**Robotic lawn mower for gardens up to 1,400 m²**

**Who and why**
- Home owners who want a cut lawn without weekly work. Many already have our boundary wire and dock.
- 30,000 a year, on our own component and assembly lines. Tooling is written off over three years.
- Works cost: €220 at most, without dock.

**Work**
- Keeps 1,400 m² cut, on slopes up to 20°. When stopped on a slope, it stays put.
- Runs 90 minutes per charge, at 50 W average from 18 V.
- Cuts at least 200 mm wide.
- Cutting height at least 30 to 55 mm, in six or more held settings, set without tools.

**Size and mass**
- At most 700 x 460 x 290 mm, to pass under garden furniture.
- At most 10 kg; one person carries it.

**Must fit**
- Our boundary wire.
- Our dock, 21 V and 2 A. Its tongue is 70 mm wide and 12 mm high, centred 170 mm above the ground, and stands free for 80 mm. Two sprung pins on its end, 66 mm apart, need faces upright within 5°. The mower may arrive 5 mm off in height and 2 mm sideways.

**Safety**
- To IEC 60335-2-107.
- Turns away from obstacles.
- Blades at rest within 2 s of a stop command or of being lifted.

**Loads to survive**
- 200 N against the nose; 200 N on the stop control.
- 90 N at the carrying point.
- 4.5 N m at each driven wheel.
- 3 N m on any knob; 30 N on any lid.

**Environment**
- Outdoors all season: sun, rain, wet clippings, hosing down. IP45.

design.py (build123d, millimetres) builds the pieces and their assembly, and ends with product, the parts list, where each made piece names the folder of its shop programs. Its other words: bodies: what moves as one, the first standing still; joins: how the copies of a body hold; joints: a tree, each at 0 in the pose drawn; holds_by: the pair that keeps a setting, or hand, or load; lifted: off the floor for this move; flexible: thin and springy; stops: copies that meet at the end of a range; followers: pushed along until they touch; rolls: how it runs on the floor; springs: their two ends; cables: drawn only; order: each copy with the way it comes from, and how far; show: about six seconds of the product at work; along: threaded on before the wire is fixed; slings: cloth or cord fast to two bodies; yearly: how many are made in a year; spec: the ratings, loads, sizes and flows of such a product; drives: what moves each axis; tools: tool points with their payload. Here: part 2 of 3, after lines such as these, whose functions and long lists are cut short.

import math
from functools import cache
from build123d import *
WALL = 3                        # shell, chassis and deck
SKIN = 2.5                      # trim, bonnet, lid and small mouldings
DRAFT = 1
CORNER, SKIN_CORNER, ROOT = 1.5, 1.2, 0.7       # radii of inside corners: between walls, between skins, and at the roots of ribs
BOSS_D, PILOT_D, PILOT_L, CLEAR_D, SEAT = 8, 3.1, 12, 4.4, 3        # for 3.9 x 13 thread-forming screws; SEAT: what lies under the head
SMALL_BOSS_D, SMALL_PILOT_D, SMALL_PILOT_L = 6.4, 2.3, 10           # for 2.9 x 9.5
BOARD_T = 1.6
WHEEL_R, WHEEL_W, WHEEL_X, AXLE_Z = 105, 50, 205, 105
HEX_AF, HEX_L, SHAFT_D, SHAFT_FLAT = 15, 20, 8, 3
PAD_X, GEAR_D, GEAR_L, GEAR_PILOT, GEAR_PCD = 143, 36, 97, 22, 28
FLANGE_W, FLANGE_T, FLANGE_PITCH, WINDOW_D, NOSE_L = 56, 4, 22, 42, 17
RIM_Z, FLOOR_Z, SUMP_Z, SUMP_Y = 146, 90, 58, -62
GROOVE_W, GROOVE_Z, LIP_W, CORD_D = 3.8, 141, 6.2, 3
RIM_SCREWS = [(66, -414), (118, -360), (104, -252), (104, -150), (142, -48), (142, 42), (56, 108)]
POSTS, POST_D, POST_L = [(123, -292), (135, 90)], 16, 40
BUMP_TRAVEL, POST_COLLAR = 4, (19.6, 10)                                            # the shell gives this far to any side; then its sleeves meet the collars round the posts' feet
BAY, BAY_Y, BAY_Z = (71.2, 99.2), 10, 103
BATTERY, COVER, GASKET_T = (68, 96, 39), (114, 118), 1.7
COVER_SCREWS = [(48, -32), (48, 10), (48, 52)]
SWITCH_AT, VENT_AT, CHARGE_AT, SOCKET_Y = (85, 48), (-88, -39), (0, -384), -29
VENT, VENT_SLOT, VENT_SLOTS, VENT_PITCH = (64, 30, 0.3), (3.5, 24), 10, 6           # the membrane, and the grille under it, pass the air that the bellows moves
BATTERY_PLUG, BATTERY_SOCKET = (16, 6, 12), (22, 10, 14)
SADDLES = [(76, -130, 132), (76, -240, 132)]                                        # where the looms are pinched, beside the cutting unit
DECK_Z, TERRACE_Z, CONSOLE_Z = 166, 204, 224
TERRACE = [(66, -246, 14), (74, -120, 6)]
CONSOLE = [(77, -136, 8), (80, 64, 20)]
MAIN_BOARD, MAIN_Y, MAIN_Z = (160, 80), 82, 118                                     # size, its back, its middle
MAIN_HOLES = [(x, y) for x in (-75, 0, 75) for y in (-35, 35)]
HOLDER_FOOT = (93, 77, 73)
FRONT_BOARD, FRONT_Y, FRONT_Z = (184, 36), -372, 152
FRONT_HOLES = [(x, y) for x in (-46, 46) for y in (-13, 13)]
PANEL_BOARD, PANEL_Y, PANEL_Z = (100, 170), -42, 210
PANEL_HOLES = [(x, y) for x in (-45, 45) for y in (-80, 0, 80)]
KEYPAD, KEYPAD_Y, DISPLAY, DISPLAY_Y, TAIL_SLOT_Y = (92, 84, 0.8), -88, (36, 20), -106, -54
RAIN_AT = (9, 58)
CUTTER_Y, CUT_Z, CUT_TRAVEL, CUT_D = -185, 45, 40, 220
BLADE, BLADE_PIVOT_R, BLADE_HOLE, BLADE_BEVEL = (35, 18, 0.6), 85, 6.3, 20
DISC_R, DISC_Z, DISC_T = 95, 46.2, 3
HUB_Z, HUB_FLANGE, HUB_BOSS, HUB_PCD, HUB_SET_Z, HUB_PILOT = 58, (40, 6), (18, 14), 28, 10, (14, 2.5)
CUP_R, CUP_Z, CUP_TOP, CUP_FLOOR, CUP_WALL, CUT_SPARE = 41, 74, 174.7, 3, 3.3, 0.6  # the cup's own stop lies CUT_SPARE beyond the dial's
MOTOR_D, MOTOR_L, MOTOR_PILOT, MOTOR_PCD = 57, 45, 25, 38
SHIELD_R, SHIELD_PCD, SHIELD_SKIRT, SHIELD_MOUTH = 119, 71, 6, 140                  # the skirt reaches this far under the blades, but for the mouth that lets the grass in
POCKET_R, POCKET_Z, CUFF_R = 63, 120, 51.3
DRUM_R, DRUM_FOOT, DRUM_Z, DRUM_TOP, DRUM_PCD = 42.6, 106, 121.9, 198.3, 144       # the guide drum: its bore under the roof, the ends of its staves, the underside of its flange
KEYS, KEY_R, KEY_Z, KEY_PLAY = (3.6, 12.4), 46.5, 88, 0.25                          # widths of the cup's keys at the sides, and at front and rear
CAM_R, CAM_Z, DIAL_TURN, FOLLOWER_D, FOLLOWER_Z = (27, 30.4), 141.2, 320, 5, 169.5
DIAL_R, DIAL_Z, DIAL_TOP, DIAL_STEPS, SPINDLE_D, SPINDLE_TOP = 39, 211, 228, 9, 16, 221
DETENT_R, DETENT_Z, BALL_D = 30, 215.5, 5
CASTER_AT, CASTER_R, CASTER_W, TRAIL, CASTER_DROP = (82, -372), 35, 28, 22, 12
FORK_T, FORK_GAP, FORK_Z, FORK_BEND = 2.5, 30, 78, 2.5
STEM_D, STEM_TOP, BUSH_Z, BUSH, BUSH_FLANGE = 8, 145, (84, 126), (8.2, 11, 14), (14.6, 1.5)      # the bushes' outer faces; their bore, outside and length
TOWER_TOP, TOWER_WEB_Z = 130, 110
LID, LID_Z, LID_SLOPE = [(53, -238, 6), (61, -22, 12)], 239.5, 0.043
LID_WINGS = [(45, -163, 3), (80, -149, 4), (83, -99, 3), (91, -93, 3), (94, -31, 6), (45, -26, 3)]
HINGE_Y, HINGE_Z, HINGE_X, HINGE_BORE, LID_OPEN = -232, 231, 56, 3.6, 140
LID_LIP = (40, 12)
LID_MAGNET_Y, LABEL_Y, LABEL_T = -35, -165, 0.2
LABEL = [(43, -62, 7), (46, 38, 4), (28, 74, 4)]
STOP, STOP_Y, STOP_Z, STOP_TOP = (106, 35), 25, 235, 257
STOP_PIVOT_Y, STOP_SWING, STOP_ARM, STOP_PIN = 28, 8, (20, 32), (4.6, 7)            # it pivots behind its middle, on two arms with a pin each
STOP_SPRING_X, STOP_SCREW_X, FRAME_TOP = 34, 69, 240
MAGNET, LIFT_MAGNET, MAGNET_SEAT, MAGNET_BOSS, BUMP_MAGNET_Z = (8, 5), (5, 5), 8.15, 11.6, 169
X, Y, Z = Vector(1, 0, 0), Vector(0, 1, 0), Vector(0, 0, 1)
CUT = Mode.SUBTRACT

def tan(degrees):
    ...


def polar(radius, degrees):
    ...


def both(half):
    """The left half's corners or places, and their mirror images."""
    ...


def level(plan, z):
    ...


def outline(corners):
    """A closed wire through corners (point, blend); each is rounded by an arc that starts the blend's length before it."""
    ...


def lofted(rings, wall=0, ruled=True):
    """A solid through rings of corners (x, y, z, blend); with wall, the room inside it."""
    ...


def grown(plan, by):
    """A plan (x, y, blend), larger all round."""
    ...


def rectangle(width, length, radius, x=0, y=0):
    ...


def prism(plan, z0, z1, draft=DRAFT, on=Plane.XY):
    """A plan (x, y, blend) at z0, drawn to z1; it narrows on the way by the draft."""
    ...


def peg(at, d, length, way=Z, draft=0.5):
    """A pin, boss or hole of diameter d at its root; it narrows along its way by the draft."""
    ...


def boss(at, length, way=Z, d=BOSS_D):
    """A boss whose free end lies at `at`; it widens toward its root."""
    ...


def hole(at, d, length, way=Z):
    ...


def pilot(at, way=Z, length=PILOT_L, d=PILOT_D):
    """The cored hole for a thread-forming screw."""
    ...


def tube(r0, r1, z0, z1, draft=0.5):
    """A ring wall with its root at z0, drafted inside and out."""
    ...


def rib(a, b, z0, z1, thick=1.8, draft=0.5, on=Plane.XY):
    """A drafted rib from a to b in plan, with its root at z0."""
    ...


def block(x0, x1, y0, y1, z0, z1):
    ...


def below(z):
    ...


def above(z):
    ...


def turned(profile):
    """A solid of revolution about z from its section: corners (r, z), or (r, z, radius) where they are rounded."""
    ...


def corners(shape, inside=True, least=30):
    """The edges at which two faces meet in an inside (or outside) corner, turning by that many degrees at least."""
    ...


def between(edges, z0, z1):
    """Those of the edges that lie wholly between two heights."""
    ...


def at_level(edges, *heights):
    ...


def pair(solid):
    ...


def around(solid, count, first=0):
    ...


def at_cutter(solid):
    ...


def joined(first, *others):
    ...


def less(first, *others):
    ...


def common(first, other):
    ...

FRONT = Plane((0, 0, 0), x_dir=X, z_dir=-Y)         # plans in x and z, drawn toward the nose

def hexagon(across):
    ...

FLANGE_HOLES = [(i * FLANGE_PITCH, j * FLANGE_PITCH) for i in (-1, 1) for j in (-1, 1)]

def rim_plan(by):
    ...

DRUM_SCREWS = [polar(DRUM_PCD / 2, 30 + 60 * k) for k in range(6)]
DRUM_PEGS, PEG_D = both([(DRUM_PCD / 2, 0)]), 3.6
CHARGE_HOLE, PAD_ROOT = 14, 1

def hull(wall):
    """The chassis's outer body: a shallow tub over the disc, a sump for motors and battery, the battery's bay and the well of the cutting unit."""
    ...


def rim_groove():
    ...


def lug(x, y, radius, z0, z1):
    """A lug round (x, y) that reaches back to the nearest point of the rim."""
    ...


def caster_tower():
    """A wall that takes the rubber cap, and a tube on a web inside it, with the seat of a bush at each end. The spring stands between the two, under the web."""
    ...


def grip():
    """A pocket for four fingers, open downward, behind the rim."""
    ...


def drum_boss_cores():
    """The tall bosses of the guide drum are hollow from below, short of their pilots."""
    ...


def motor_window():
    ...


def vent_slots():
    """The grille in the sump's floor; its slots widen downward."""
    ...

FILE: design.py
def make_chassis():
    floor, sump = FLOOR_Z + WALL / 2, SUMP_Z + WALL / 2
    inside = hull(WALL / 2)
    with BuildPart() as chassis:
        add(less(hull(0), hull(WALL), above(RIM_Z), at_cutter(hole((0, 0, POCKET_Z), 2 * POCKET_R + 20, 5))))
        add(less(prism(rim_plan(LIP_W + 0.2), RIM_Z, GROOVE_Z - 2.6), prism(rim_plan(-1), RIM_Z - 20, RIM_Z + 1, 0)))
        fillet(corners(chassis.part), CORNER)
        add([lug(x, y, BOSS_D / 2 + 0.2, RIM_Z, RIM_Z - 14) for x, y in both(RIM_SCREWS)])
        add(less(grip(), inside))
        for x, y in POSTS:                                                                   # outriggers of the shell's posts, each with the collar that stops the shell
            add(pair(lug(x, y, 11, RIM_Z, RIM_Z - SEAT)))
            add(pair(tube(POST_D / 2 + 0.1, POST_COLLAR[0] / 2 + 0.1, RIM_Z, RIM_Z + POST_COLLAR[1]).translate((x, y, 0))))
            add([r for dy in (-7, 7) for r in pair(less(rib((x - 36, y + dy), (x + 4, y + dy), RIM_Z - 1, RIM_Z - 24, 2.4), inside))])
        add(rim_groove(), mode=CUT)
        add([pilot((x, y, RIM_Z), -Z) for x, y in both(RIM_SCREWS)] + [hole((x, y, RIM_Z), 5.5, -4) for x, y in both(POSTS)], mode=CUT)
        # bosses and two pegs for the guide drum, tied to the wall of its well
        add([at_cutter(joined(boss((x, y, DRUM_Z), floor - DRUM_Z, Z, 7.6 if y else 4.2), rib((0.9 * x, 0.9 * y), (x, y), floor, POCKET_Z - 2, 2.4))) for x, y in DRUM_SCREWS + DRUM_PEGS])
        add([at_cutter(peg((x, y, DRUM_Z), PEG_D, 4, Z, 2)) for x, y in DRUM_PEGS])
        add([*(at_cutter(pilot((x, y, DRUM_Z), -Z)) for x, y in DRUM_SCREWS), *drum_boss_cores()], mode=CUT)
        # ribs of the floor, and the lattice on the battery's bay
        ribs = [rib((-112, y), (112, y), floor, floor + 12, 2) for y in (-335, -295, -90)] + [rib((x, -400), (x, -235), floor, floor + 11, 2) for x in (-28, 28)]
        ribs += [r for dy in (-25, 25) for r in pair(rib((56, CUTTER_Y + dy), (100, CUTTER_Y + dy * 1.6), floor, floor + 16, 2))]
        ribs += [r for y in (-20, 30) for r in pair(rib((36, y), (135, y), sump, sump + 12, 2))]
        ribs += [r for y in (-24, 4) for r in pair(rib((-34, y), (34, y + 44), BAY_Z + 1.4, BAY_Z + 8, 1.8))]
        add([common(r, inside) for r in ribs])
        add([less(rib((x - 7, y), (x + 7, y), floor, z + 4, 2.4), rib((x, y - 5), (x, y + 5), z + 5, z - 2.5, 4.9, DRAFT)) for x, y, z in both(SADDLES)])
        add([hole((x, y, FLOOR_Z - 1), 24, WALL + 2) for x, y in both([CASTER_AT])], mode=CUT)
        add([caster_tower().translate((x, y, 0)) for x, y in both([CASTER_AT])])
        # pads of the motor flanges
        pad = [boss((PAD_X, 0, AXLE_Z), PAD_X - 130, -X, WINDOW_D + 7), *(boss((PAD_X, y, AXLE_Z + z), PAD_X - 130, -X) for y, z in FLANGE_HOLES)]
        add([s for p in pad for s in pair(p)])
        reach = FLANGE_W / 2
        fillet([e for e in between(chassis.edges(), AXLE_Z - reach, AXLE_Z + reach) if abs((e @ 0.5).Y) < reach and 130 < abs((e @ 0.5).X) < 130 + WALL], PAD_ROOT)
        add([s for p in (motor_window(), *(pilot((PAD_X, y, AXLE_Z + z), -X, 11) for y, z in FLANGE_HOLES)) for s in pair(p)], mode=CUT)
        # bosses of the battery cover and of the board holder; holes for the battery's socket, the charging socket, main switch and vent
        add([boss((x, y, SUMP_Z + 13.5), -12) for x, y in both(COVER_SCREWS)] + [boss(at, sump - at[2]) for at in both([HOLDER_FOOT])])
        add([pilot((x, y, SUMP_Z), Z, 11) for x, y in both(COVER_SCREWS)] + [pilot(at, -Z) for at in both([HOLDER_FOOT])], mode=CUT)
        add([prism(rectangle(BATTERY_SOCKET[0] + 0.2, BATTERY_SOCKET[1] + 0.2, 0.3, 0, SOCKET_Y), BAY_Z - 1, BAY_Z + 4, 0), hole((*CHARGE_AT, FLOOR_Z - 1), CHARGE_HOLE, 5)], mode=CUT)
        add([prism(rectangle(19.2, 12.9, 0.3, *SWITCH_AT), SUMP_Z - 1, SUMP_Z + 4, 0), *vent_slots()], mode=CUT)
    return chassis.part


def make_rim_seal():
    """An endless cord of 40 Shore A, squeezed a quarter by the deck's tongue."""
    path = outline([(Vector(x, y, 0), r) for x, y, r in rim_plan(GROOVE_W / 2)])
    with BuildPart() as seal:
        with BuildSketch(Plane(path @ 0, z_dir=path % 0)):
            Circle(CORD_D / 2)
        sweep(path=path)
    return seal.part


def bevelled(plan, z0, z1, edge, wall, draft=2):
    """A raised field of the deck, with a chamfer round its top."""
    lean = (z1 - edge - z0) * tan(draft)
    return lofted([level(grown(plan, lean), z0), level(plan, z1 - edge), level(grown(plan, -edge), z1)], wall)


@cache
def deck_form(wall):
    """A low roof, the terrace over the cutting unit, and the console that rises into the shell's well."""
    fields = [bevelled(rim_plan(2.6), RIM_Z - 10, DECK_Z, 4, wall), bevelled(both(TERRACE), RIM_Z, TERRACE_Z, 3, wall), bevelled(both(CONSOLE), RIM_Z, CONSOLE_Z, 3, wall)]
    if wall == WALL:
        fields = [f.fillet(CORNER, between(corners(f, False), RIM_Z + 2 * WALL, CONSOLE_Z)) for f in fields]
    body = joined(*fields)
    body = body.fillet(CORNER + wall, at_level(corners(body), DECK_Z - wall))
    if wall in (0, WALL):
        body = body.fillet(ROOT + wall, at_level(corners(body), TERRACE_Z - wall))       # where the console rises from the terrace
    return body


DECK_IN = TERRACE_Z - WALL
STOP_BLOCK, STOP_BLOCK_R = 9, (12.5, 24)        # the deck's block that ends the dial's turn: half its angle, and its radii


def deck_pilots():
    return [pilot((s * STOP_SCREW_X, STOP_Y, CONSOLE_Z), -Z) for s in (-1, 1)]


def sector(r0, r1, half, z0, z1):
    """A drafted block between two radii, half degrees to each side of +x."""
    return prism([(*polar(r, a), 0.4) for r, a in ((r0, -half), (r1, -half), (r1, half), (r0, half))], z0, z1, 0.7)


def stop_cradle():
    """The stop bar's pin lies in this fork, and the frame keeps it there."""
    x, d = STOP_ARM[1] + STOP_PIN[1] / 2, STOP_PIN[0] + 0.3
    fork = prism(rectangle(3, d + 5, 0.5, x, STOP_PIVOT_Y), CONSOLE_Z - 1, STOP_Z + 1.8)
    return less(fork, hole((x - 3, STOP_PIVOT_Y, STOP_Z), d, 6, X), prism(rectangle(6, d, 0.5, x, STOP_PIVOT_Y), STOP_Z, STOP_Z + 3, -DRAFT))


def make_deck():
    under = CONSOLE_Z - WALL / 2
    with BuildPart() as deck:
        add(less(deck_form(0), deck_form(WALL), below(RIM_Z)))
        add(less(prism(rim_plan(LIP_W + 0.2), RIM_Z, RIM_Z + SEAT), prism(rim_plan(1.5), RIM_Z - 1, RIM_Z + 5, 0)))
        fillet(at_level(corners(deck.part), RIM_Z + SEAT), CORNER)
        add(less(prism(rim_plan(GROOVE_W - 0.5), RIM_Z, GROOVE_Z + 0.75 * CORD_D), prism(rim_plan(0.6), RIM_Z, GROOVE_Z, -DRAFT)))      # tongue
        add([lug(x, y, 5, RIM_Z, RIM_Z + SEAT) for x, y in both(RIM_SCREWS)])
        add([hole((x, y, RIM_Z - 1), CLEAR_D, 5) for x, y in both(RIM_SCREWS)], mode=CUT)
        add([common(rib((-115, y), (115, y), DECK_Z - 1.4, DECK_Z - 9, 1.8), deck_form(WALL / 2)) for y in (-310, -275)])
        add([common(rib((-85, STOP_Y + dy), (85, STOP_Y + dy), under, CONSOLE_Z - 9.5, 2), deck_form(WALL / 2)) for dy in (-3.4, 3.4)])       # under the stop bar
        # bosses of the front and display boards, of the stop bar's frame and of the rain electrodes
        add([boss((x, FRONT_Y + y, FRONT_Z), DECK_Z - 1.4 - FRONT_Z, Z, SMALL_BOSS_D) for x, y in FRONT_HOLES])
        add([boss((x, PANEL_Y + y, PANEL_Z + BOARD_T), under - PANEL_Z - BOARD_T, Z, SMALL_BOSS_D) for x, y in PANEL_HOLES])
        add([boss((s * STOP_SCREW_X, STOP_Y, CONSOLE_Z - 14), 13) for s in (-1, 1)] + [boss((x, y, CONSOLE_Z - 8), 7, Z, 7) for x, y in both([RAIN_AT])])
        add([pilot((x, FRONT_Y + y, FRONT_Z), Z, SMALL_PILOT_L, SMALL_PILOT_D) for x, y in FRONT_HOLES], mode=CUT)
        add([pilot((x, PANEL_Y + y, PANEL_Z + BOARD_T), Z, SMALL_PILOT_L, SMALL_PILOT_D) for x, y in PANEL_HOLES], mode=CUT)
        add([*deck_pilots(), *(hole((x, y, CONSOLE_Z), 3.1, -9) for x, y in both([RAIN_AT]))], mode=CUT)
        add([prism(rectangle(*DISPLAY, 2, 0, DISPLAY_Y), CONSOLE_Z + 1, CONSOLE_Z - 4, 0), prism(rectangle(14, 3, 1, 0, TAIL_SLOT_Y), CONSOLE_Z + 1, CONSOLE_Z - 4, 0)], mode=CUT)
        add([tube(2, 3.9, CONSOLE_Z - 1, CONSOLE_Z + 6).translate((s * STOP_SPRING_X, STOP_Y, 0)) for s in (-1, 1)])       # spigots of the springs
        add(pair(stop_cradle().translate((0, STOP_Y, 0))))
        add(peg((0, LID_MAGNET_Y, CONSOLE_Z), 4.1, 0.7))                                     # it centres the steel keeper, on which the lid's magnet pulls with about 5 N
        # the dial's collar with a funnel for the spindle and its O-ring, the detent's socket, the end stop with its tie, and the pointer
        add([at_cutter(s) for s in (peg((0, 0, TERRACE_Z - 1), 23, DIAL_Z - TERRACE_Z + 1), peg((0, DETENT_R, TERRACE_Z - 1), 9.4, DETENT_Z - TERRACE_Z + 1.8),
                                    sector(*STOP_BLOCK_R, STOP_BLOCK, TERRACE_Z - 1, DIAL_Z + 3).rotate(Axis.Z, -90), rib((0, -10), (0, -14), TERRACE_Z - 1, DIAL_Z - 0.6, 3.2),
                                    prism([(49, -2.5, 0.4), (49, 2.5, 0.4), (42, 0, 0.4)], TERRACE_Z - 1, TERRACE_Z + 1.5))])
        add([at_cutter(s) for s in (hole((0, 0, DECK_IN - 1), SPINDLE_D + 0.3, 15), peg((0, 0, DECK_IN), SPINDLE_D + 4, 4, Z, 30), peg((0, DETENT_R, TERRACE_Z), BALL_D + 0.1, 15, Z, -0.5))], mode=CUT)
        # lugs of the lid's hinge
        lug_side = [(HINGE_Y - 7, TERRACE_Z - 1, 0.5), (HINGE_Y + 13, TERRACE_Z - 1, 0.5), (HINGE_Y + 4.5, HINGE_Z + 4.5, 4), (HINGE_Y - 4.5, HINGE_Z + 4.5, 4)]
        add(pair(common(prism(lug_side, HINGE_X - 2, HINGE_X + 7, 0, Plane.YZ), rib((HINGE_X + 2, HINGE_Y - 12), (HINGE_X + 2, HINGE_Y + 18), TERRACE_Z - 2, HINGE_Z + 6, 4.4))))
        add(pair(hole((HINGE_X - 2, HINGE_Y, HINGE_Z), 3, 9, X)), mode=CUT)
    return deck.part


BATTERY_SEAT = 4.3


def make_battery_cover():
    """z = 0 is the face that bears on the gasket."""
    with BuildPart() as cover:
        add(less(prism(rectangle(*COVER, 10), 0, -SEAT - 4), prism(rectangle(COVER[0] - 4.6, COVER[1] - 4.6, 7.7), -SEAT, -SEAT - 5, -DRAFT)))
        add([peg((x, y - BAY_Y, 0), BOSS_D - 0.2, GASKET_T) for x, y in both(COVER_SCREWS)])       # the screws tighten on these, with the gasket squeezed a third
        add(less(prism(rectangle(BAY[0] - 3, BAY[1] - 3, 4), 0, BATTERY_SEAT), prism(rectangle(BAY[0] - 7, BAY[1] - 7, 2), 0, 5, -DRAFT)))       # the battery lies on this frame
        add([rib((-33, y), (33, y), 0, BATTERY_SEAT, 1.8) for y in (-24, 0, 24)])
        add([hole((x, y - BAY_Y, 2), CLEAR_D, -6) for x, y in both(COVER_SCREWS)], mode=CUT)
    return cover.part


GASKET_FREE, GASKET_RIM, GASKET_HOLE = 2.5, 1, 8.4


def make_cover_gasket():
    with BuildPart() as gasket:
        with BuildSketch():
            RectangleRounded(COVER[0] - 2 * GASKET_RIM, COVER[1] - 2 * GASKET_RIM, 9)
            RectangleRounded(*BAY, 3, mode=CUT)
            with Locations(*[(x, y - BAY_Y) for x, y in both(COVER_SCREWS)]):
                Circle(GASKET_HOLE / 2, mode=CUT)
        extrude(amount=GASKET_FREE)
    return gasket.part


BATTERY_Z = SUMP_Z - GASKET_T + BATTERY_SEAT
PAD = (50, 50, 5)


def make_battery_pad():
    with BuildPart() as pad:
        with BuildSketch():
            RectangleRounded(*PAD[:2], 4)
        extrude(amount=PAD[2])
    return pad.part


def make_battery():
    """Ten 18650 cells in two layers, with end holders and the protection board, in a sleeve. Its plug enters the bay's socket as it is pushed home; a strap underneath pulls it out."""
    w, length, h = BATTERY
    with BuildPart() as pack:
        with BuildSketch(Plane.YZ):
            with Locations((0, h / 2)):
                RectangleRounded(length - 8, h - 1.6, 4)
                with GridLocations(18.8, 19, 5, 2):
                    Circle(10)
        extrude(amount=w / 2, both=True)
        for s in (-1, 1):
            add(prism(rectangle(length, h, 5, 0, h / 2), s * (w / 2 - 6), s * w / 2, 0, Plane.YZ))
        plug, tip = rectangle(*BATTERY_PLUG[:2], 1, 0, SOCKET_Y - BAY_Y), BAY_Z - BATTERY_Z + BATTERY_PLUG[2] - 2
        add(lofted([level(plug, h - 3), level(plug, tip - 1.5), level(grown(plug, -0.8), tip)]))
        add(less(block(-w / 2 + 5, w / 2 - 5, 5, 19, -2.8, 1), block(-w / 2 + 5.6, w / 2 - 5.6, 4, 20, -2.2, 0)))
    return pack.part


def make_battery_socket():
    """z = 0 is the roof of the bay, into which it snaps."""
    (w, length, h), (plug_w, plug_l, deep) = BATTERY_SOCKET, BATTERY_PLUG
    mouth = rectangle(plug_w + 0.4, plug_l + 0.4, 1)
    with BuildPart() as socket:
        add([block(-w / 2 - 2, w / 2 + 2, -length / 2 - 2, length / 2 + 2, -1.5, 0), block(-w / 2, w / 2, -length / 2, length / 2, 0, h)])
        add(pair(prism([(w / 2 - 0.1, WALL + 0.1, 0.1), (w / 2 + 0.7, WALL + 0.1, 0.1), (w / 2 - 0.1, 9, 0.1)], -3, 3, 0, FRONT)))       # its snap wings
        add(lofted([level(grown(mouth, 1.2), -1.5), level(mouth, 0), level(mouth, deep - 1)]), mode=CUT)
    return socket.part


HOLDER_Y = MAIN_Y + 10.5        # the back of the frame


def make_board_holder():
    """A frame that stands across the rear; z = 0 is its back, x and y are the main board's."""
    w, h = MAIN_BOARD
    x, y, z = HOLDER_FOOT
    foot, reach, top = z - MAIN_Z, HOLDER_Y - y, HOLDER_Y - MAIN_Y
    with BuildPart() as holder:
        add(prism(both([(x + 5, foot - 0.5, 1), (x + 5, foot + 22, 4), (w / 2 + 6, h / 2, 4)]), 0, SKIN))
        add([prism(rectangle(58, 52, 6, s * 38), -1, 4, 0) for s in (-1, 1)], mode=CUT)
        add([boss((a, b, top), 1 - top, Z, SMALL_BOSS_D) for a, b in MAIN_HOLES])
        add([rib((a, -34), (a, 34), 1, 6.5, 1.8) for a in (-75, 0, 75)] + [rib((-74, b), (74, b), 1, 6, 1.8) for b in (-35, 35)])
        gusset = prism([(foot + 1, 1, 0.5), (foot + 44, 1, 0.5), (foot + 43.5, SKIN + 1.5, 0.5), (foot + 4, reach + 4, 1), (foot + 1.2, reach + 4, 0.5)], x - 12, x - 4, 0, Plane.YZ)
        add(pair(common(gusset, rib((x - 7.6, foot - 5), (x - 7.6, h), 0, reach + 8, 2.2))))
        fillet(at_level(corners(holder.part), SKIN), ROOT)
        add(pair(prism(rectangle(13.4, SEAT + 0.15, 0.5, x - 2.3, foot + SEAT / 2), 1, reach + 6, 0.5)))
        add([pilot((a, b, top), -Z, 9, SMALL_PILOT_D) for a, b in MAIN_HOLES], mode=CUT)
        add(pair(prism(rectangle(CLEAR_D, 14, 2, x, reach + 7 - CLEAR_D / 2), -foot - 5, -foot + 1, 0, FRONT)), mode=CUT)
    return holder.part


def bare_board(size, holes, corner):
    with BuildPart() as board:
        with BuildSketch():
            RectangleRounded(*size, corner)
            with Locations(*holes):
                Circle(1.6, mode=CUT)
        extrude(amount=BOARD_T)
    return board.part


BOARD_CORNER = 3


def make_main_board():
    return bare_board(MAIN_BOARD, MAIN_HOLES, BOARD_CORNER)


def make_front_board():
    return bare_board(FRONT_BOARD, FRONT_HOLES, BOARD_CORNER)


def make_display_board():
    return bare_board(PANEL_BOARD, PANEL_HOLES, BOARD_CORNER)


RAIN_PROFILE = [(0, -14), (1.2, -14), (1.5, -13.5), (1.5, 0), (2.8, 0), (2.8, 1.3), (2.1, 2), (0, 2)]


def make_rain_electrode():
    with BuildPart() as pin:
        with BuildSketch(Plane.XZ):
            Polygon(*RAIN_PROFILE, align=None)
        revolve(axis=Axis.Z)
    return pin.part


# ---------------------------------------------------------------- lid and stop bar

def lid_z(y):
    return LID_Z + LID_SLOPE * (y - LID[0][1])


@cache
def lid_form(wall):
    """A raised tray with a stepped wing on each side."""
    def tray(half, drop, edge):
        plan = both(half)
        sloped = lambda by, dz: [(x, y, lid_z(y) - drop - dz, r) for x, y, r in grown(plan, by)]
        return lofted([level(grown(plan, 0.3), CONSOLE_Z - 10), sloped(-0.5, edge), sloped(-0.5 - edge, 0)], wall)
    return joined(tray(LID, 0, 3), tray(LID_WINGS[1:-1], 5, 2.4))


def lid_notch():
    """The front wall ends level with the hinge, so that it swings past the dial."""
    return prism(rectangle(91, 14, 2, 0, LID[0][1]), CONSOLE_Z - 2, HINGE_Z - 0.5, 3)


def lid_lip():
    """The finger lip at the rear edge."""
    (width, reach), y = LID_LIP, LID[1][1]
    section = lambda half, at, low, high: [(x, at, z, 0.6) for x, z in ((half, low), (half, high), (-half, high), (-half, low))]
    return lofted([section(width / 2, y - 5, lid_z(y) - 2.6, lid_z(y) + 0.5), section(width / 2 - 3, y + reach, lid_z(y) - 1.6, lid_z(y) + 0.3)])


def make_lid():
    room = lid_form(SKIN)
    with BuildPart() as lid:
        add(less(lid_form(0), room.fillet(SKIN_CORNER, between(corners(room, False), CONSOLE_Z, LID_Z + 20)), below(CONSOLE_Z), lid_notch()))
        add(common(boss((0, LID_MAGNET_Y, CONSOLE_Z + 1), 30, Z, MAGNET_BOSS), lid_form(SKIN / 2)))
        add([hole((0, LID_MAGNET_Y, CONSOLE_Z + 1), MAGNET_SEAT, MAGNET[1]), peg((0, LID_MAGNET_Y, CONSOLE_Z + 1), 7.2, 20)], mode=CUT)
        add([r for y0, y1 in ((-88, -40), (-143, -104)) for r in pair(rib((72, y0), (72, y1), lid_z(y0) - 6, lid_z(y0) - 1.5, 1.8))])      # finger ribs
        add(lid_lip())
        add(pair(boss((HINGE_X - 0.5, HINGE_Y, HINGE_Z), 4, -X, 7.5)))
        add(pair(hole((HINGE_X, HINGE_Y, HINGE_Z), HINGE_BORE, 8, -X)), mode=CUT)
    return lid.part


def make_label():
    with BuildPart() as label:
        with BuildSketch() as film:
            Polygon(*((x, y) for x, y, _ in both(LABEL)), align=None)
            for x, y, radius in both(LABEL):
                fillet(film.vertices().sort_by_distance((x, y))[0], radius)
        extrude(amount=LABEL_T)
    return label.part


def stop_form(wall):
    return bevelled(rectangle(*STOP, 4), STOP_Z - 8, STOP_TOP, 4.5, wall, DRAFT)


STOP_MAGNET_Z, STOP_FOOT = 228.8, 1       # and the radius at the root of its flange


def make_stop_bar():
    """It swings about x, so it cannot wedge wherever the hand lands. At the end of its swing a runner under each end lies flat on the deck, and takes the blow."""
    roof, (inner, outer), (pin_d, pin_l) = STOP_TOP - SKIN / 2, STOP_ARM, STOP_PIN
    with BuildPart() as bar:
        add([less(stop_form(0), below(STOP_Z)), prism(rectangle(STOP[0] + 5.4, STOP[1] + 6, 5), STOP_Z, STOP_Z + SKIN)])
        fillet(corners(bar.part), STOP_FOOT)
        add(pair(prism(rectangle(outer - inner, STOP_PIVOT_Y - STOP[1] / 2, 0.5, (inner + outer) / 2, (STOP_PIVOT_Y + STOP[1] / 2) / 2), STOP_Z, STOP_Z + SKIN - 0.3)))
        add(pair(hole((inner + 0.6, STOP_PIVOT_Y, STOP_Z), pin_d, outer - inner + pin_l, X)))
        add(stop_form(SKIN), mode=CUT)
        fillet(between(corners(bar.part), STOP_Z + 2 * SKIN, STOP_TOP), SKIN_CORNER)
        add(pair(common(rib((inner + 4, -STOP[1]), (inner + 4, STOP[1]), roof, STOP_Z - 1, 2), less(stop_form(SKIN / 2), below(STOP_Z)))))       # ribs that run on under the arms
        fillet([e for e in corners(bar.part) if abs((e @ 0.5).Y) < STOP[1] / 2 - 1], ROOT)
        add([peg((0, 0, STOP_MAGNET_Z), MAGNET_BOSS, roof - STOP_MAGNET_Z, Z, -DRAFT), *(tube(2, 3.9, roof, roof - 9, DRAFT).translate((s * STOP_SPRING_X, 0, 0)) for s in (-1, 1))])
        add([common(rib((0, -STOP[1]), (0, STOP[1]), roof, STOP_Z + 4, 1.7), stop_form(SKIN / 2)), rib((-26, 0), (26, 0), roof, roof - 10, 1.6)])
        fillet([e for e in at_level(corners(bar.part), STOP_TOP - SKIN) if abs((e @ 0.5).X) < STOP_SPRING_X - 6], ROOT)       # the springs keep their flat seats
        add([r for x, y in ((inner + 4, 4), (outer - 1.2, STOP[1] / 2 - 1.5)) for r in pair(rib((x, y), (x, STOP_PIVOT_Y), STOP_Z + 0.5, STOP_Z - 6, 1.8))])
        deck = below(CONSOLE_Z).rotate(Axis((0, STOP_PIVOT_Y, STOP_Z), X), -STOP_SWING)
        add(pair(less(rib((STOP[0] / 2 - 0.8, -STOP[1] / 2 + 3), (STOP[0] / 2 - 0.8, STOP[1] / 2 - 3), STOP_Z + 0.5, CONSOLE_Z, 2), deck)))
        add([hole((0, 0, STOP_MAGNET_Z), MAGNET_SEAT, MAGNET[1]), peg((0, 0, STOP_MAGNET_Z), 7.2, roof - STOP_MAGNET_Z - 1.75)], mode=CUT)
    return bar.part


def frame_room(wall):
    """Round the bar's flange, with a hood over each arm."""
    (inner, outer), top = STOP_ARM, FRAME_TOP - SKIN + wall
    hood = rectangle(outer - inner + STOP_PIN[1] + 3 + 2 * wall, 22 + 2 * wall, 1 + wall, (inner + outer + STOP_PIN[1]) / 2, STOP_PIVOT_Y - 5.2)
    return joined(prism(rectangle(STOP[0] + 7.2 + 2 * wall, STOP[1] + 7.8 + 2 * wall, 5.6 + wall), CONSOLE_Z - 1, top, 0.5), *pair(prism(hood, CONSOLE_Z - 1, top, 0.5)))


def make_stop_frame():
    with BuildPart() as frame:
        add([less(frame_room(SKIN), below(CONSOLE_Z)), prism(rectangle(2 * STOP_SCREW_X + 11, 16, 5), CONSOLE_Z, CONSOLE_Z + SEAT)])
        slope = prism(both([(STOP_SCREW_X + 2, CONSOLE_Z, 0.5), (STOP_SCREW_X + 2, CONSOLE_Z + SEAT + 1, 0.5), (STOP[0] / 2 + 5, FRAME_TOP - 4, 0.5)]), -10, 10, 0, FRONT)
        add([common(rib((-80, y), (80, y), CONSOLE_Z + 1, FRAME_TOP, 2, DRAFT), slope) for y in (-6, 6)])       # gussets of the ears
        window, under = rectangle(STOP[0] + 1.2, STOP[1] + 2.2, 4.6, 0, -0.5), FRAME_TOP - SKIN
        room = frame_room(0)
        add([room.fillet(ROOT, at_level(room.edges(), under)), lofted([level(grown(window, STOP_FOOT), under - 0.2), level(window, under - 0.2 + STOP_FOOT), level(window, FRAME_TOP + 1)])], mode=CUT)      # a chamfer clears the root of the bar's flange
        add([hole((s * STOP_SCREW_X, 0, CONSOLE_Z), CLEAR_D, 5) for s in (-1, 1)], mode=CUT)
    return frame.part


# ---------------------------------------------------------------- cutting unit and its height setting

MOTOR_HOLES = [polar(MOTOR_PCD / 2, 45 + 90 * k) for k in range(4)]
SHIELD_HOLES = [polar(SHIELD_PCD / 2, 30 + 120 * k) for k in range(3)]
HUB_HOLES = [polar(HUB_PCD / 2, 60 + 120 * k) for k in range(3)]
BLADE_ANGLES = [120 * k - 90 for k in range(3)]
BLADE_REACH = round(math.sqrt((CUT_D / 2) ** 2 - (BLADE[1] / 2) ** 2) - BLADE_PIVOT_R, 1)      # from the pivot to the tip
FOLLOWER_R = (CAM_R[0] - 2, CAM_R[0] + 22)
LIP, LIP_SQUEEZE = (1.6, 2.4), 0.6      # the step at the cup's foot that takes the bellows, whose lip is this much thicker


def cup_room(by=0):
    return peg((0, 0, CUP_Z + CUP_FLOOR - by), 2 * (CUP_R - CUP_WALL + by), CUP_TOP - CUP_Z, Z, -0.5)


def cable_notch():
    return rib((0, 30), (0, 52), CUP_TOP + 1, CUP_TOP - 18, KEYS[1] - 4.6, DRAFT)


def make_motor_cup():
    """Its outside is formed by two jaws that part along y, so that the keys have no draft along their length."""
    side, wide = KEYS
    fins = [prism(rectangle(2.2, CUP_TOP - KEY_Z, 0.3, s * (wide / 2 - 1.1), (CUP_TOP + KEY_Z) / 2), CUP_R - 2, KEY_R, 0.5, FRONT) for s in (-1, 1)]
    with BuildPart() as cup:
        add([hole((0, 0, CUP_Z), 2 * CUP_R, CUP_TOP - CUP_Z), block(-KEY_R, KEY_R, -side / 2, side / 2, KEY_Z, CUP_TOP), *(f for fin in fins for f in around(fin, 2))])
        fillet([e for e in corners(cup.part) if e.length > CUP_R and abs((e @ 0.5).Y) < side], ROOT)
        add(boss((0, -FOLLOWER_R[1], FOLLOWER_Z), 9, Y, 9.8))
        add(cup_room(), mode=CUT)
        fillet(at_level(corners(cup.part), MOTOR_Z), CORNER)
        add([boss((x, y, CUP_Z + 14), -13, Z, 7.6) for x, y in SHIELD_HOLES])
        add([cable_notch(), tube(CUP_R - LIP[0], CUP_R + 1, CUP_Z - 1, CUP_Z + LIP[1], 0), hole((0, -52, FOLLOWER_Z), FOLLOWER_D, 15, Y), hole((0, 0, CUP_Z), MOTOR_PILOT + 0.1, 5)], mode=CUT)
        add(tube(23.7, 25.9, MOTOR_Z, MOTOR_Z - 1.15, 0), mode=CUT)                             # groove of the O-ring, outside the pilot and the screws
        add([hole((x, y, CUP_Z), 4.5, 5) for x, y in MOTOR_HOLES] + [pilot((x, y, CUP_Z)) for x, y in SHIELD_HOLES], mode=CUT)
    return cup.part


DRUM_WALL = 2.8
DRUM_CLEAR_D, PEG_HOLE, PEG_SLOT = 4.8, PEG_D + 0.2, PEG_D + 2      # the screws' holes are ISO 273 coarse
DRUM_ROOF = DRUM_TOP - WALL


def drum_room(by=0):
    return peg((0, 0, DRUM_ROOF), 2 * (DRUM_R + by), DRUM_FOOT - DRUM_ROOF - 1, Z, -0.5)


def drum_slots(reach):
    """The four keyways; they are cored from the sides, and so have no draft along their length."""
    slot = lambda width: block(DRUM_R - 2, reach, -(width + KEY_PLAY) / 2, (width + KEY_PLAY) / 2, DRUM_FOOT - 1, DRUM_ROOF)
    return [slot(KEYS[k % 2]).rotate(Axis.Z, 90 * k) for k in range(4)]


def make_guide_drum():
    """It guides the cup's greased keys over 48 to 87 mm, carries the cam's spindle in its roof, and clamps the bellows' flange to the chassis."""
    waist = DRUM_R + DRUM_WALL + (DRUM_ROOF - DRUM_Z) * tan(0.5)
    with BuildPart() as drum:
        add([peg((0, 0, DRUM_Z), 2 * waist, DRUM_TOP - DRUM_Z), peg((0, 0, DRUM_Z), 2 * waist + 0.4, DRUM_FOOT - DRUM_Z), peg((0, 0, DRUM_Z), DRUM_PCD + 10, WALL, Z, DRAFT)])
        add(drum_room(), mode=CUT)
        fillet(corners(drum.part), DRUM_WALL / 2)
        fillet(at_level(drum.edges(), DRUM_TOP), 1.5 * DRUM_WALL)
        gusset = prism([(DRUM_R + 1, DRUM_Z + 1, 0.5), (DRUM_PCD / 2, DRUM_Z + 1, 0.5), (DRUM_PCD / 2, DRUM_Z + 4, 0.5), (DRUM_R + 1, DRUM_Z + 44, 0.5)], -3, 3, 0, FRONT)
        add([g for first in (18, 72) for g in around(common(gusset, rib((40, 0), (80, 0), DRUM_Z, DRUM_Z + 45, 2.2)), 4, first)])
        fillet(corners(drum.part), ROOT)
        add(drum_slots(FOLLOWER_R[1] + 1), mode=CUT)
        add([hole((0, 0, DRUM_ROOF), SPINDLE_D + 0.5, WALL), peg((0, 0, DRUM_ROOF), SPINDLE_D + 2.5, 1.2, Z, 45)], mode=CUT)
        with BuildSketch(Plane.XY.offset(DRUM_Z)):                                              # one peg places it; the other lies in a slot and only clocks it, since drum and chassis shrink differently
            with Locations(*DRUM_SCREWS):
                Circle(DRUM_CLEAR_D / 2)
            with Locations(DRUM_PEGS[0]):
                Circle(PEG_HOLE / 2)
            with Locations(DRUM_PEGS[1]):
                SlotOverall(PEG_SLOT, PEG_HOLE)
        extrude(amount=WALL, mode=CUT)
    return drum.part


SPINDLE_NECK = 10


def make_blade_motor():
    r, bore = MOTOR_D / 2, SPINDLE_NECK / 2 + 0.05
    with BuildPart() as motor:
        with BuildSketch(Plane.XZ):
            Polygon((bore, -2), (MOTOR_PILOT / 2, -2), (MOTOR_PILOT / 2, 0), (r - 0.5, 0), (r, 0.5), (r, 8), (r - 0.6, 8), (r - 0.6, MOTOR_L - 12), (r, MOTOR_L - 12), (r, MOTOR_L - 5), (r - 2, MOTOR_L - 3),
                    (12, MOTOR_L - 3), (11, MOTOR_L), (0, MOTOR_L), (0, MOTOR_L - 6), (bore, MOTOR_L - 6), align=None)
        revolve(axis=Axis.Z)
        add([hole((x, y, 0), 4, 7) for x, y in MOTOR_HOLES], mode=CUT)
    return motor.part


MOTOR_Z = CUP_Z + CUP_FLOOR
SPINDLE_FLAT = 3.5


HUB_END_Z = HUB_Z - HUB_PILOT[1]
SPINDLE_TIP = HUB_END_Z + 0.5 - MOTOR_Z


def make_blade_motor_shaft():
    """A screw in its end draws the hub against its shoulder; the set screw on its flat takes the torque."""
    end, shoulder, flat = SPINDLE_TIP, HUB_Z + HUB_BOSS[1] - MOTOR_Z, HUB_Z + HUB_SET_Z - MOTOR_Z
    with BuildPart() as shaft:
        add(turned([(0, end), (SHAFT_D / 2 - 0.4, end), (SHAFT_D / 2, end + 0.4), (SHAFT_D / 2, shoulder), (SPINDLE_NECK / 2, shoulder), (SPINDLE_NECK / 2, MOTOR_L - 6), (0, MOTOR_L - 6)]))
        add([block(SPINDLE_FLAT, 9, -9, 9, flat - 2.5, flat + 2.5), hole((0, 0, end), 4, 9)], mode=CUT)
    return shaft.part


HUB_CHAMFER = 0.5


def make_disc_hub():
    """z = 0 is the face on which the disc lies."""
    (flange_d, flange_t), (boss_d, top), (pilot_d, pilot_l) = HUB_FLANGE, HUB_BOSS, HUB_PILOT
    with BuildPart() as hub:
        with BuildSketch(Plane.XZ) as section:
            Polygon((SHAFT_D / 2, -pilot_l), (pilot_d / 2, -pilot_l), (pilot_d / 2, 0), (flange_d / 2, 0), (flange_d / 2, flange_t), (boss_d / 2, flange_t), (boss_d / 2, top), (SHAFT_D / 2, top), align=None)
            chamfer([v for v in section.vertices() if v.X > SHAFT_D / 2 and (v.X == flange_d / 2 or v.Y in (top, -pilot_l))], HUB_CHAMFER)
        revolve(axis=Axis.Z)
        add([hole((x, y, 0), 4, flange_t) for x, y in HUB_HOLES] + [hole((boss_d / 2, 0, HUB_SET_Z), 4, 7, -X)], mode=CUT)
    return hub.part


DISC_LOW = [(0, HUB_Z - DISC_T), (22, HUB_Z - DISC_T), (48, DISC_Z), (DISC_R, DISC_Z)]         # its underside


def make_cutting_disc():
    top = DISC_Z + DISC_T
    with BuildPart() as disc:
        with BuildSketch(Plane.XZ):
            Polygon(*DISC_LOW, (DISC_R - 0.2, top + 3), (DISC_R - 2.4, top + 3), (DISC_R - 2.6, top), (48.5, top), (22.5, HUB_Z), (0, HUB_Z), align=None)
        revolve(axis=Axis.Z)
        add(tube(25, 27.2, HUB_Z - 3, HUB_Z + 9))                                               # half of the labyrinth
        add([boss((*polar(BLADE_PIVOT_R, a), DISC_Z + 9), -8, Z, 10) for a in BLADE_ANGLES] + around(rib((49, 0), (DISC_R - 1.5, 0), top - 1, top + 2.6, 2), 6, 30))
        add([hole((*polar(BLADE_PIVOT_R, a), DISC_Z), 5, 10) for a in BLADE_ANGLES], mode=CUT)  # for M4 inserts
        add([hole((0, 0, HUB_Z - 5), HUB_PILOT[0] + 0.1, 6), *(hole((x, y, HUB_Z - 5), 4.5, 6) for x, y in HUB_HOLES)], mode=CUT)
    return disc.part


BLADE_LAND = 0.05


def make_blade():
    """It points along +x from its pivot; both long edges are ground, so that it cuts whichever way the disc turns."""
    length, width, t = BLADE
    run = (t - BLADE_LAND) / tan(BLADE_BEVEL)
    with BuildPart() as blade:
        with BuildSketch(Plane.YZ.offset(BLADE_REACH - length)):
            Polygon((-width / 2, 0), (width / 2, 0), (width / 2, BLADE_LAND), (width / 2 - run, t), (run - width / 2, t), (-width / 2, BLADE_LAND), align=None)
        extrude(amount=length)
        Cylinder(BLADE_HOLE / 2, 3, mode=CUT)
    return blade.part


BLADE_SHOULDER, BLADE_THREAD_L, BLADE_RELIEF, BLADE_HEAD, BLADE_SOCKET = (6, 1.4), 7.5, (3.1, 1), (10, 3), (3, 2)

def blade_screw_profile(r=2):
    (d, neck), (head_d, head) = BLADE_SHOULDER, BLADE_HEAD
    return [(0, -BLADE_THREAD_L), (r - 0.3, -BLADE_THREAD_L), (r, 0.3 - BLADE_THREAD_L), (r, 0), (d / 2, 0), (d / 2, neck), (head_d / 2, neck), (head_d / 2, neck + head - 1.2), (head_d / 2 - 1.5, neck + head), (0, neck + head)]


def make_blade_screw():
    """An M4 shoulder screw; z = 0 is the shoulder that bears on disc and insert."""
    top = BLADE_SHOULDER[1] + BLADE_HEAD[1]
    with BuildPart() as screw:
        with BuildSketch(Plane.XZ):
            Polygon(*blade_screw_profile(), align=None)
        revolve(axis=Axis.Z)
        add(tube(BLADE_RELIEF[0] / 2, 3, -BLADE_RELIEF[1], 0, 0), mode=CUT)
        with BuildSketch(Plane.XY.offset(top)):
            RegularPolygon(BLADE_SOCKET[0] / 2, 6, major_radius=False)
        extrude(amount=-BLADE_SOCKET[1], mode=CUT)
    return screw.part


SHIELD_TOP = [(24, CUP_Z), (47, CUP_Z), (60, CUP_Z - 9), (108, CUP_Z - 10), (SHIELD_R - 2, CUP_Z - 17), (SHIELD_R - 0.15, CUT_Z + 3), (SHIELD_R, CUT_Z - SHIELD_SKIRT)]


def shield_mouth():
    return prism(both([(SHIELD_MOUTH / 2 + 8, CUT_Z - SHIELD_SKIRT - 1, 0.5), (SHIELD_MOUTH / 2, CUT_Z + 1, 3)]), 60, 130, 0, FRONT)


def make_blade_shield():
    with BuildPart() as shield:
        with BuildSketch(Plane.XZ):
            Polygon(*SHIELD_TOP, (SHIELD_R - SKIN + 0.2, CUT_Z - SHIELD_SKIRT), (SHIELD_R - SKIN - 0.1, CUT_Z + 2.6), (SHIELD_R - 4.4, CUP_Z - 18.4), (107.2, CUP_Z - 12.5), (59.2, CUP_Z - 11.5), (46.2, CUP_Z - SKIN), (24, CUP_Z - SKIN), align=None)
        revolve(axis=Axis.Z)
        add(tube(28.4, 30.4, CUP_Z - 1, CUP_Z - 10))                                            # the other half of the labyrinth
        add(around(rib((64, 0), (106, 0), CUP_Z - 11, CUP_Z - 6.5, 1.8), 12))
        add([shield_mouth(), *(hole((x, y, CUP_Z), CLEAR_D, -4) for x, y in SHIELD_HOLES)], mode=CUT)
    return shield.part


FOLDS, FOLD_WALL, CUFF = 4, 0.9, 1.8    # in 40 Shore A: about 3 N at the end of its travel, against the 9 N of weight that lower the cup
BRIM, BEAD = (65.4, 1.6), (64, 0.9)     # its flange's radius and thickness; the sealing bead under it is squeezed by a quarter of their height


def bellows_line():
    """The inside of the bellows, from the cup up to the guide drum's flange."""
    low, high = CUP_Z + 7, POCKET_Z - 9
    folds = [(48.5 if k % 2 else 58.5, low + (high - low) * (k + 1) / (2 * FOLDS)) for k in range(2 * FOLDS - 1)]
    return [(CUP_R - 0.1, CUP_Z), (CUP_R - 0.1, low), *folds, (CUFF_R, high), (CUFF_R, DRUM_Z)]


def bellows_outside(inner):
    """A cuff at each end; between them every flank, steep or shallow, has the same wall."""
    points, walls = [Vector(*p) for p in inner], [CUFF, *[FOLD_WALL] * 2 * FOLDS, CUFF]
    ways = [(b - a).normalized() for a, b in zip(points, points[1:])]
    mitres = [(a * after - b * before) / a.cross(b).Z for a, b, before, after in zip(ways, ways[1:], walls, walls[1:])]
    return [(p.X + move.X, p.Y + move.Y) for p, move in zip(points, [X * CUFF, *mitres, X * CUFF])]


def make_bellows():
    inner = bellows_line()
    outer = bellows_outside(inner)
    with BuildPart() as bellows:
        with BuildSketch(Plane.XZ):
            Polygon(*inner[::-1], *outer, align=None)
        revolve(axis=Axis.Z)
        add(tube(CUP_R - LIP[0] + 0.2, CUP_R + 0.5, CUP_Z, CUP_Z + LIP[1] + LIP_SQUEEZE, 0))     # the shield clamps this lip under the cup
        (brim_r, thick), (r, high) = BRIM, BEAD
        z = DRUM_Z - thick
        add(turned([(CUFF_R + 1, z), (r - 0.8, z), (r - 0.3, z - high), (r + 0.3, z - high), (r + 0.8, z), (brim_r, z), (brim_r, DRUM_Z), (CUFF_R + 1, DRUM_Z)]))
    return bellows.part


CAM_LEAD = CUT_TRAVEL * 360 / DIAL_TURN
CAM_SPAN = DIAL_TURN + 30
SPINDLE_END = (11, 4.5)         # diameter and flat of the end that the dial grips


SPINDLE_CLIP, SPINDLE_SEAL = (12, DRUM_TOP + 0.3, 1.4), (13.1, DECK_IN + 4.2, 2.6)      # grooves: diameter, lower edge, width; for a DIN 6799 clip, size 12, and a 13 x 2 O-ring


def spindle_end(play, z0, z1):
    return common(peg((0, 0, z0), SPINDLE_END[0] + play, z1 - z0, Z, DRAFT), rib((0, -9), (0, SPINDLE_END[1] + play / 2), z0, z1, 20, DRAFT))


def cam_core():
    return turned([(0, CAM_Z), (13.6, CAM_Z), (13, CAM_Z + 2.2), (9, CAM_Z + 5), (8.2, DRUM_ROOF - 4, CORNER), (4, DRUM_ROOF - 3), (3.7, DIAL_Z - 3, CORNER), (0, DIAL_Z - 3)])


def make_height_cam():
    """One turn of a coarse screw: the cup's pin rides on the helical edge of a drum that hangs from the dial."""
    slope = CAM_LEAD / (2 * math.pi * CAM_R[0])
    start = FOLLOWER_Z - (FOLLOWER_D / 2 + 0.1) * math.hypot(1, slope) - CAM_LEAD * CAM_SPAN / 720
    edges = [Edge.make_spline([(*polar(r, -90 + CAM_SPAN * (k / 36 - 0.5)), start + CAM_LEAD * CAM_SPAN / 360 * k / 36) for k in range(37)]) for r in (CAM_R[0] - 3, CAM_R[1] + 2)]
    ramp = Solid.extrude(Face.make_surface_from_curves(*edges), (0, 0, -60))
    inner, outer, floor, taper = CAM_R[0] - 0.3, CAM_R[1] + 0.3, CAM_Z + 2.8, 0.75
    wall = turned([(inner - 2, floor - 1), (outer + 0.75, floor - 1), (outer + 0.75, floor), (outer, floor, ROOT), (outer - taper, DRUM_ROOF), (inner + taper, DRUM_ROOF), (inner, floor, CORNER), (inner - 2, floor)])
    with BuildPart() as cam:
        add(common(ramp, wall))
        add(turned([(0, CAM_Z), (CAM_R[1] + 1.2, CAM_Z), (CAM_R[1] + 1.1, floor), (16.4, floor, CORNER), (11.9, CAM_Z + 6.6, CORNER), (11, DRUM_ROOF - 0.25),
                    (SPINDLE_D / 2 + 0.08, DRUM_ROOF - 0.25), (SPINDLE_D / 2 - 0.06, DIAL_Z - 1.4), (SPINDLE_D / 2 - 0.9, DIAL_Z), (0, DIAL_Z)]))
        add([sector(CAM_R[0] - 0.7, CAM_R[1] + 0.9, 7, CAM_Z + 1, start + CAM_LEAD + 1).rotate(Axis.Z, 90), spindle_end(0, DIAL_Z, SPINDLE_TOP)])
        add([cam_core(), pilot((0, 0, SPINDLE_TOP), -Z, 11), *(tube(d / 2, 9, z, z + width, 0) for d, z, width in (SPINDLE_CLIP, SPINDLE_SEAL))], mode=CUT)
    return cam.part


DIAL_ANGLES = [DIAL_TURN * (k / (DIAL_STEPS - 1) - 0.5) for k in range(DIAL_STEPS)]
NOTCH, NOTCH_FLANK = 1.2, 28    # the ball's drop; greased, it holds 0.2 N m against the 0.085 that the cup's weight puts on the cam


def dial_form(wall):
    return turned([(0, TERRACE_Z), (DIAL_R + 0.4 - wall, TERRACE_Z), (DIAL_R - wall, DIAL_TOP - 3 - wall * 0.4), (DIAL_R - 3 - wall * 0.4, DIAL_TOP - wall), (0, DIAL_TOP - wall)])


def dial_recess():
    return peg((0, 0, SPINDLE_TOP + SKIN), 10, 8, Z, -DRAFT)


def make_height_dial():
    roof, track = DIAL_TOP - SKIN / 2, DETENT_Z + BALL_D / 2 - NOTCH
    with BuildPart() as dial:
        add([dial_form(0), *around(peg((DIAL_R - 0.3, 0, TERRACE_Z), 3.4, DIAL_TOP - TERRACE_Z - 4), 24)])      # grip ribs
        add([dial_form(SKIN), below(TERRACE_Z + 2)], mode=CUT)
        add([boss((0, 0, DIAL_Z), roof - DIAL_Z, Z, 18), tube(DETENT_R - 1.6, DETENT_R + 1.6, roof, track, DRAFT)])
        fillet([e for e in corners(dial.part) if e.is_closed], SKIN_CORNER)
        add([sector(*STOP_BLOCK_R, 180 - DIAL_TURN / 2 - STOP_BLOCK, roof, DIAL_Z).rotate(Axis.Z, 90), rib((0, 8), (0, 14), roof, DIAL_Z + 0.6, 3.4, DRAFT), rib((0, 23), (0, DETENT_R), roof, track + 2, 3, DRAFT)])
        add(peg((0, 19.6, DIAL_Z), 3.8, DIAL_TOP - SKIN - DIAL_Z, Z, DRAFT), mode=CUT)
        add([spindle_end(0.1, DIAL_Z, SPINDLE_TOP), dial_recess(), hole((0, 0, SPINDLE_TOP), CLEAR_D, 4)], mode=CUT)
        apex = DETENT_Z + BALL_D / 2 / math.cos(math.radians(NOTCH_FLANK))
        notch = prism([(0, apex, 0.3), *((s * 4, apex - 4 * tan(NOTCH_FLANK), 0.3) for s in (-1, 1))], DETENT_R - 3, DETENT_R + 3, 0, Plane.YZ)
        add([notch.rotate(Axis.Z, 90 + a) for a in DIAL_ANGLES], mode=CUT)
        add([rib((26, 0), (34, 0), DIAL_TOP + 1, DIAL_TOP - 0.4, 1.2).rotate(Axis.Z, a) for a in DIAL_ANGLES], mode=CUT)       # a tick for each 5 mm
    return dial.part


# ---------------------------------------------------------------- springs and standard parts

STOP_SPRING = dict(wire=0.8, outer=10, active_coils=8, free_length=37, fitted_length=STOP_TOP - SKIN - CONSOLE_Z)
CASTER_SPRING = dict(wire=1.1, outer=18.6, active_coils=17, free_length=58, fitted_length=TOWER_WEB_Z - FORK_Z)       # 3.7 N loaded and 2 N dropped: too weak to trip the lift sensor on the steepest climb, and over the caster's weight
DETENT_SPRING = dict(wire=0.6, outer=4.6, active_coils=7, free_length=12.6, fitted_length=DETENT_Z - BALL_D / 2 - TERRACE_Z)


def revolved(profile, *cuts):
    with BuildPart() as part:
        with BuildSketch(Plane.XZ):
            Polygon(*profile, align=None)
        revolve(axis=Axis.Z)
        if cuts:
            add(list(cuts), mode=CUT)
    return part.part


def ring(bore, outside, height, *cuts):
    return revolved([(bore / 2, 0), (outside / 2, 0), (outside / 2, height), (bore / 2, height)], *cuts)


def coil(sizes):
    return ring(sizes["outer"] - 2 * sizes["wire"], sizes["outer"], sizes["fitted_length"])


def make_stop_spring():
    return coil(STOP_SPRING)


def make_caster_spring():
    return coil(CASTER_SPRING)


def make_detent_spring():
    return coil(DETENT_SPRING)


def screw(d, length, head_d, head, point, socket=None):
    """A pan or button head, with a cross recess or a hexagon socket; point: the tip's diameter and length."""
    profile = [(0, -length), (point[0] / 2, -length), (d / 2, point[1] - length), (d / 2, 0), (head_d / 2, 0), (head_d / 2, head * (0.17 if socket else 0.55)), (head_d * (0.21 if socket else 0.32), head), (0, head)]
    recess = [prism(hexagon(socket), head * 0.4, head + 1, 0)] if socket else around(block(-d * 0.5, d * 0.5, -d * 0.11, d * 0.11, head * 0.45, head + 1), 4)[:2]
    return revolved(profile, *recess)


def make_housing_screw():
    return screw(3.9, 13, 7.4, 3.2, (0.8, 3.1))


def make_small_screw():
    return screw(2.9, 9.5, 5.5, 2.4, (0.6, 2.3))


def make_gearmotor_screw():
    return screw(3, 10, 5.6, 2.4, (2.3, 0.4))


def make_wheel_screw():
    return screw(4, 16, 8, 3.1, (3.1, 0.5))


def make_disc_screw():
    return screw(4, 8, 8, 3.1, (3.1, 0.5))


def make_motor_screw():
    return screw(4, 8, 7.6, 2.2, (3.1, 0.5), 2.5)


def make_post_screw():
    return screw(5, 12, 9.5, 3.7, (3.9, 0.6))


def make_set_screw():
    return revolved([(0, -5), (1.55, -5), (2, -4.5), (2, 0), (0, 0)], prism(hexagon(2), -1.9, 1, 0))


def make_washer():
    return ring(4.3, 9, 0.8)


def make_hub_washer():
    return ring(4.3, 12, 1)


def make_lock_nut():
    with BuildPart() as nut:
        with BuildSketch():
            RegularPolygon(5, 6, major_radius=False)
        extrude(amount=5.2)
        add(turned([(0, 5.2), (4.7, 5.2), (4, 7), (0, 7)]))
        add(hole((0, 0, 0), 6, 7), mode=CUT)
    return nut.part


def make_clip():
    return ring(7, 14, 0.9, block(0, 8, -2.9, 2.9, 0, 1))


def make_spindle_clip():
    return ring(12, 23, 1.3, block(0, 13, -5.2, 5.2, 0, 2))


def insert(d):
    return revolved([(d / 2, -8), (d / 2 + 0.5, -8), (d / 2 + 0.5, 0), (d / 2, 0)])


def spring_pin(d, length):
    """A slotted tube, a little over its nominal size; the slot lies on +x."""
    r, wall = d / 2 + 0.1, d / 10
    return revolved([(r - wall, 0), (r - wall / 2, 0), (r, 0.6), (r, length - 0.6), (r - wall / 2, length), (r - wall, length)], block(0, d, -0.25, 0.25, -1, length + 1))


def magnet(d, h):
    return revolved([(0, 0), (d / 2 - 0.15, 0), (d / 2, 0.2), (d / 2, h - 0.2), (d / 2 - 0.15, h), (0, h)])


def bearing(bore, outside, width, split):
    r, s, mid = outside / 2, split / 2, width / 2
    race = lambda gap: [(s + gap, 0), (s + gap, mid - 0.6 - gap), (s + 0.6 + gap, mid - 0.6 - gap), (s + 0.6 + gap, mid + 0.6 + gap), (s + gap, mid + 0.6 + gap), (s + gap, width)]
    return revolved([(bore / 2, 0), *race(0), (bore / 2, width)]), revolved([*race(0.03)[::-1], (r - 0.3, 0), (r, 0.3), (r, width - 0.3), (r - 0.3, width)])


def o_ring(bore, cord):
    with BuildPart() as part:
        Torus((bore + cord) / 2, cord / 2)
    return part.part


def make_detent_ball():
    with BuildPart() as ball:
        Sphere(BALL_D / 2)
    return ball.part


def make_shaft_seal():
    return revolved([(8, 0), (8, 4), (5, 4), (3.85, 2.6), (3.85, 2), (4.6, 2), (5.6, 3), (7, 3), (7, 0)])


def make_shell_post():
    """A waisted rubber mount with an M5 stud above and an M5 socket below."""
    r = POST_D / 2
    return revolved([(2.5, 0), (r, 0), (r, 11), (r - 2.5, 16), (r - 2.5, POST_L - 10), (r, POST_L - 5), (r, POST_L), (2.5, POST_L), (2.5, POST_L + 7.5), (0, POST_L + 7.5), (0, 11), (2.5, 11)])


def make_charging_socket():
    """z = 0 is the underside of the floor, into which it snaps."""
    r = CHARGE_HOLE / 2 - 0.05
    return revolved([(4.5, -2), (r + 2.5, -2), (r + 2.5, 0), (r, 0), (r, WALL + 0.1), (r + 0.6, WALL + 0.1), (r - 0.4, 8), (r - 0.4, 14), (0, 14), (0, 9), (4.9, 9), (4.9, 6), (4.5, 6)])


def make_charging_plug():
    """It latches in the socket, and its lead leaves toward the nose."""
    with BuildPart() as plug:
        add(turned([(0, -18), (6, -18), (7, -17), (7, -2), (4.45, -2), (4.45, 6.05), (4.85, 6.05), (4, 8.5), (0, 8.5)]))
        add(peg((0, 0, -11), 10, 22, -Y, 4))
    return plug.part


CAP_Z = TOWER_TOP - 12


def make_caster_cap():
    """It is stretched over the tower, down to the gussets, and shuts the stem's way into the chassis."""
    depth = STEM_TOP + 1 - CAP_Z
    return revolved([(13.35, 0), (14.85, 0), (14.85, depth), (13.35, depth + 1.5), (0, depth + 1.5), (0, depth), (12.85, depth), (13.35, depth - 0.5)])


def make_vent():
    with BuildPart() as vent:
        with BuildSketch():
            RectangleRounded(*VENT[:2], 4)
        extrude(amount=VENT[2])
    return vent.part


def make_main_switch():
    with BuildPart() as switch:
        add([block(-10.5, 10.5, -7.5, 7.5, 0, 2), block(-9.5, 9.5, -6.35, 6.35, -11, 0), *pair(block(3.1, 3.9, -2.4, 2.4, -17.1, -11))])
        with BuildSketch(Plane.XZ):
            Polygon((-7.8, 2), (7.8, 2), (8.3, 3), (0, 3), (-8.3, 5.1), align=None)
        extrude(amount=5, both=True)
        add(pair(prism([(9.4, -WALL - 0.1, 0.1), (10.2, -WALL - 0.1, 0.1), (9.4, -9, 0.1)], -3, 3, 0, FRONT)))       # its snap wings
    return switch.part


def make_keypad():
    with BuildPart() as keypad:
        with BuildSketch():
            RectangleRounded(*KEYPAD[:2], 6)
        extrude(amount=KEYPAD[2])
        with BuildSketch(Plane.XY.offset(KEYPAD[2])):
            with Locations((0, 16)):
                with GridLocations(27, 20, 3, 2):
                    RectangleRounded(19, 13, 4)
            with Locations((0, DISPLAY_Y - KEYPAD_Y)):
                RectangleRounded(DISPLAY[0] + 4, DISPLAY[1] + 4, 3)
        extrude(amount=0.5)
    return keypad.part


def make_display():
    """A 1.3 inch OLED module on its four-pin header and two spacers."""
    with BuildPart() as module:
        add([block(-17.5, 17.5, -16.5, 16.5, 6, 7.2), block(-17, 17, -11.5, 11.5, 7.2, 9), block(-5.1, 5.1, 13.5, 16, 0, 6), *pair(hole((15, -14, 0), 3.5, 6))])
    return module.part


# ---------------------------------------------------------------- places

def on(origin, z=Z, x=X):
    return Plane(origin, x_dir=x, z_dir=z).location


def down(x, y, z):
    """For what is put in from below."""
    return on((x, y, z), -Z)


SIDES = (1, -1)                 # left, right
WHEELS = [on((s * WHEEL_X, 0, AXLE_Z), X * s, Z) for s in SIDES]
PADS = [on((s * PAD_X, 0, AXLE_Z), X * s, Z) for s in SIDES]
CASTERS = [Pos(s * CASTER_AT[0], CASTER_AT[1]) for s in SIDES]
AXLES = [c * on((-FORK_GAP / 2 - FORK_T, TRAIL, CASTER_R), X, Z) for c in CASTERS]
CUTTER = Pos(0, CUTTER_Y)
BLADES = [CUTTER * Rot(0, 0, a) * Pos(BLADE_PIVOT_R, 0) for a in BLADE_ANGLES]
MAIN, FRONT_PCB, PANEL = on((0, MAIN_Y, MAIN_Z), -Y), down(0, FRONT_Y, FRONT_Z), Pos(0, PANEL_Y, PANEL_Z)
COVER_Z = SUMP_Z - GASKET_T
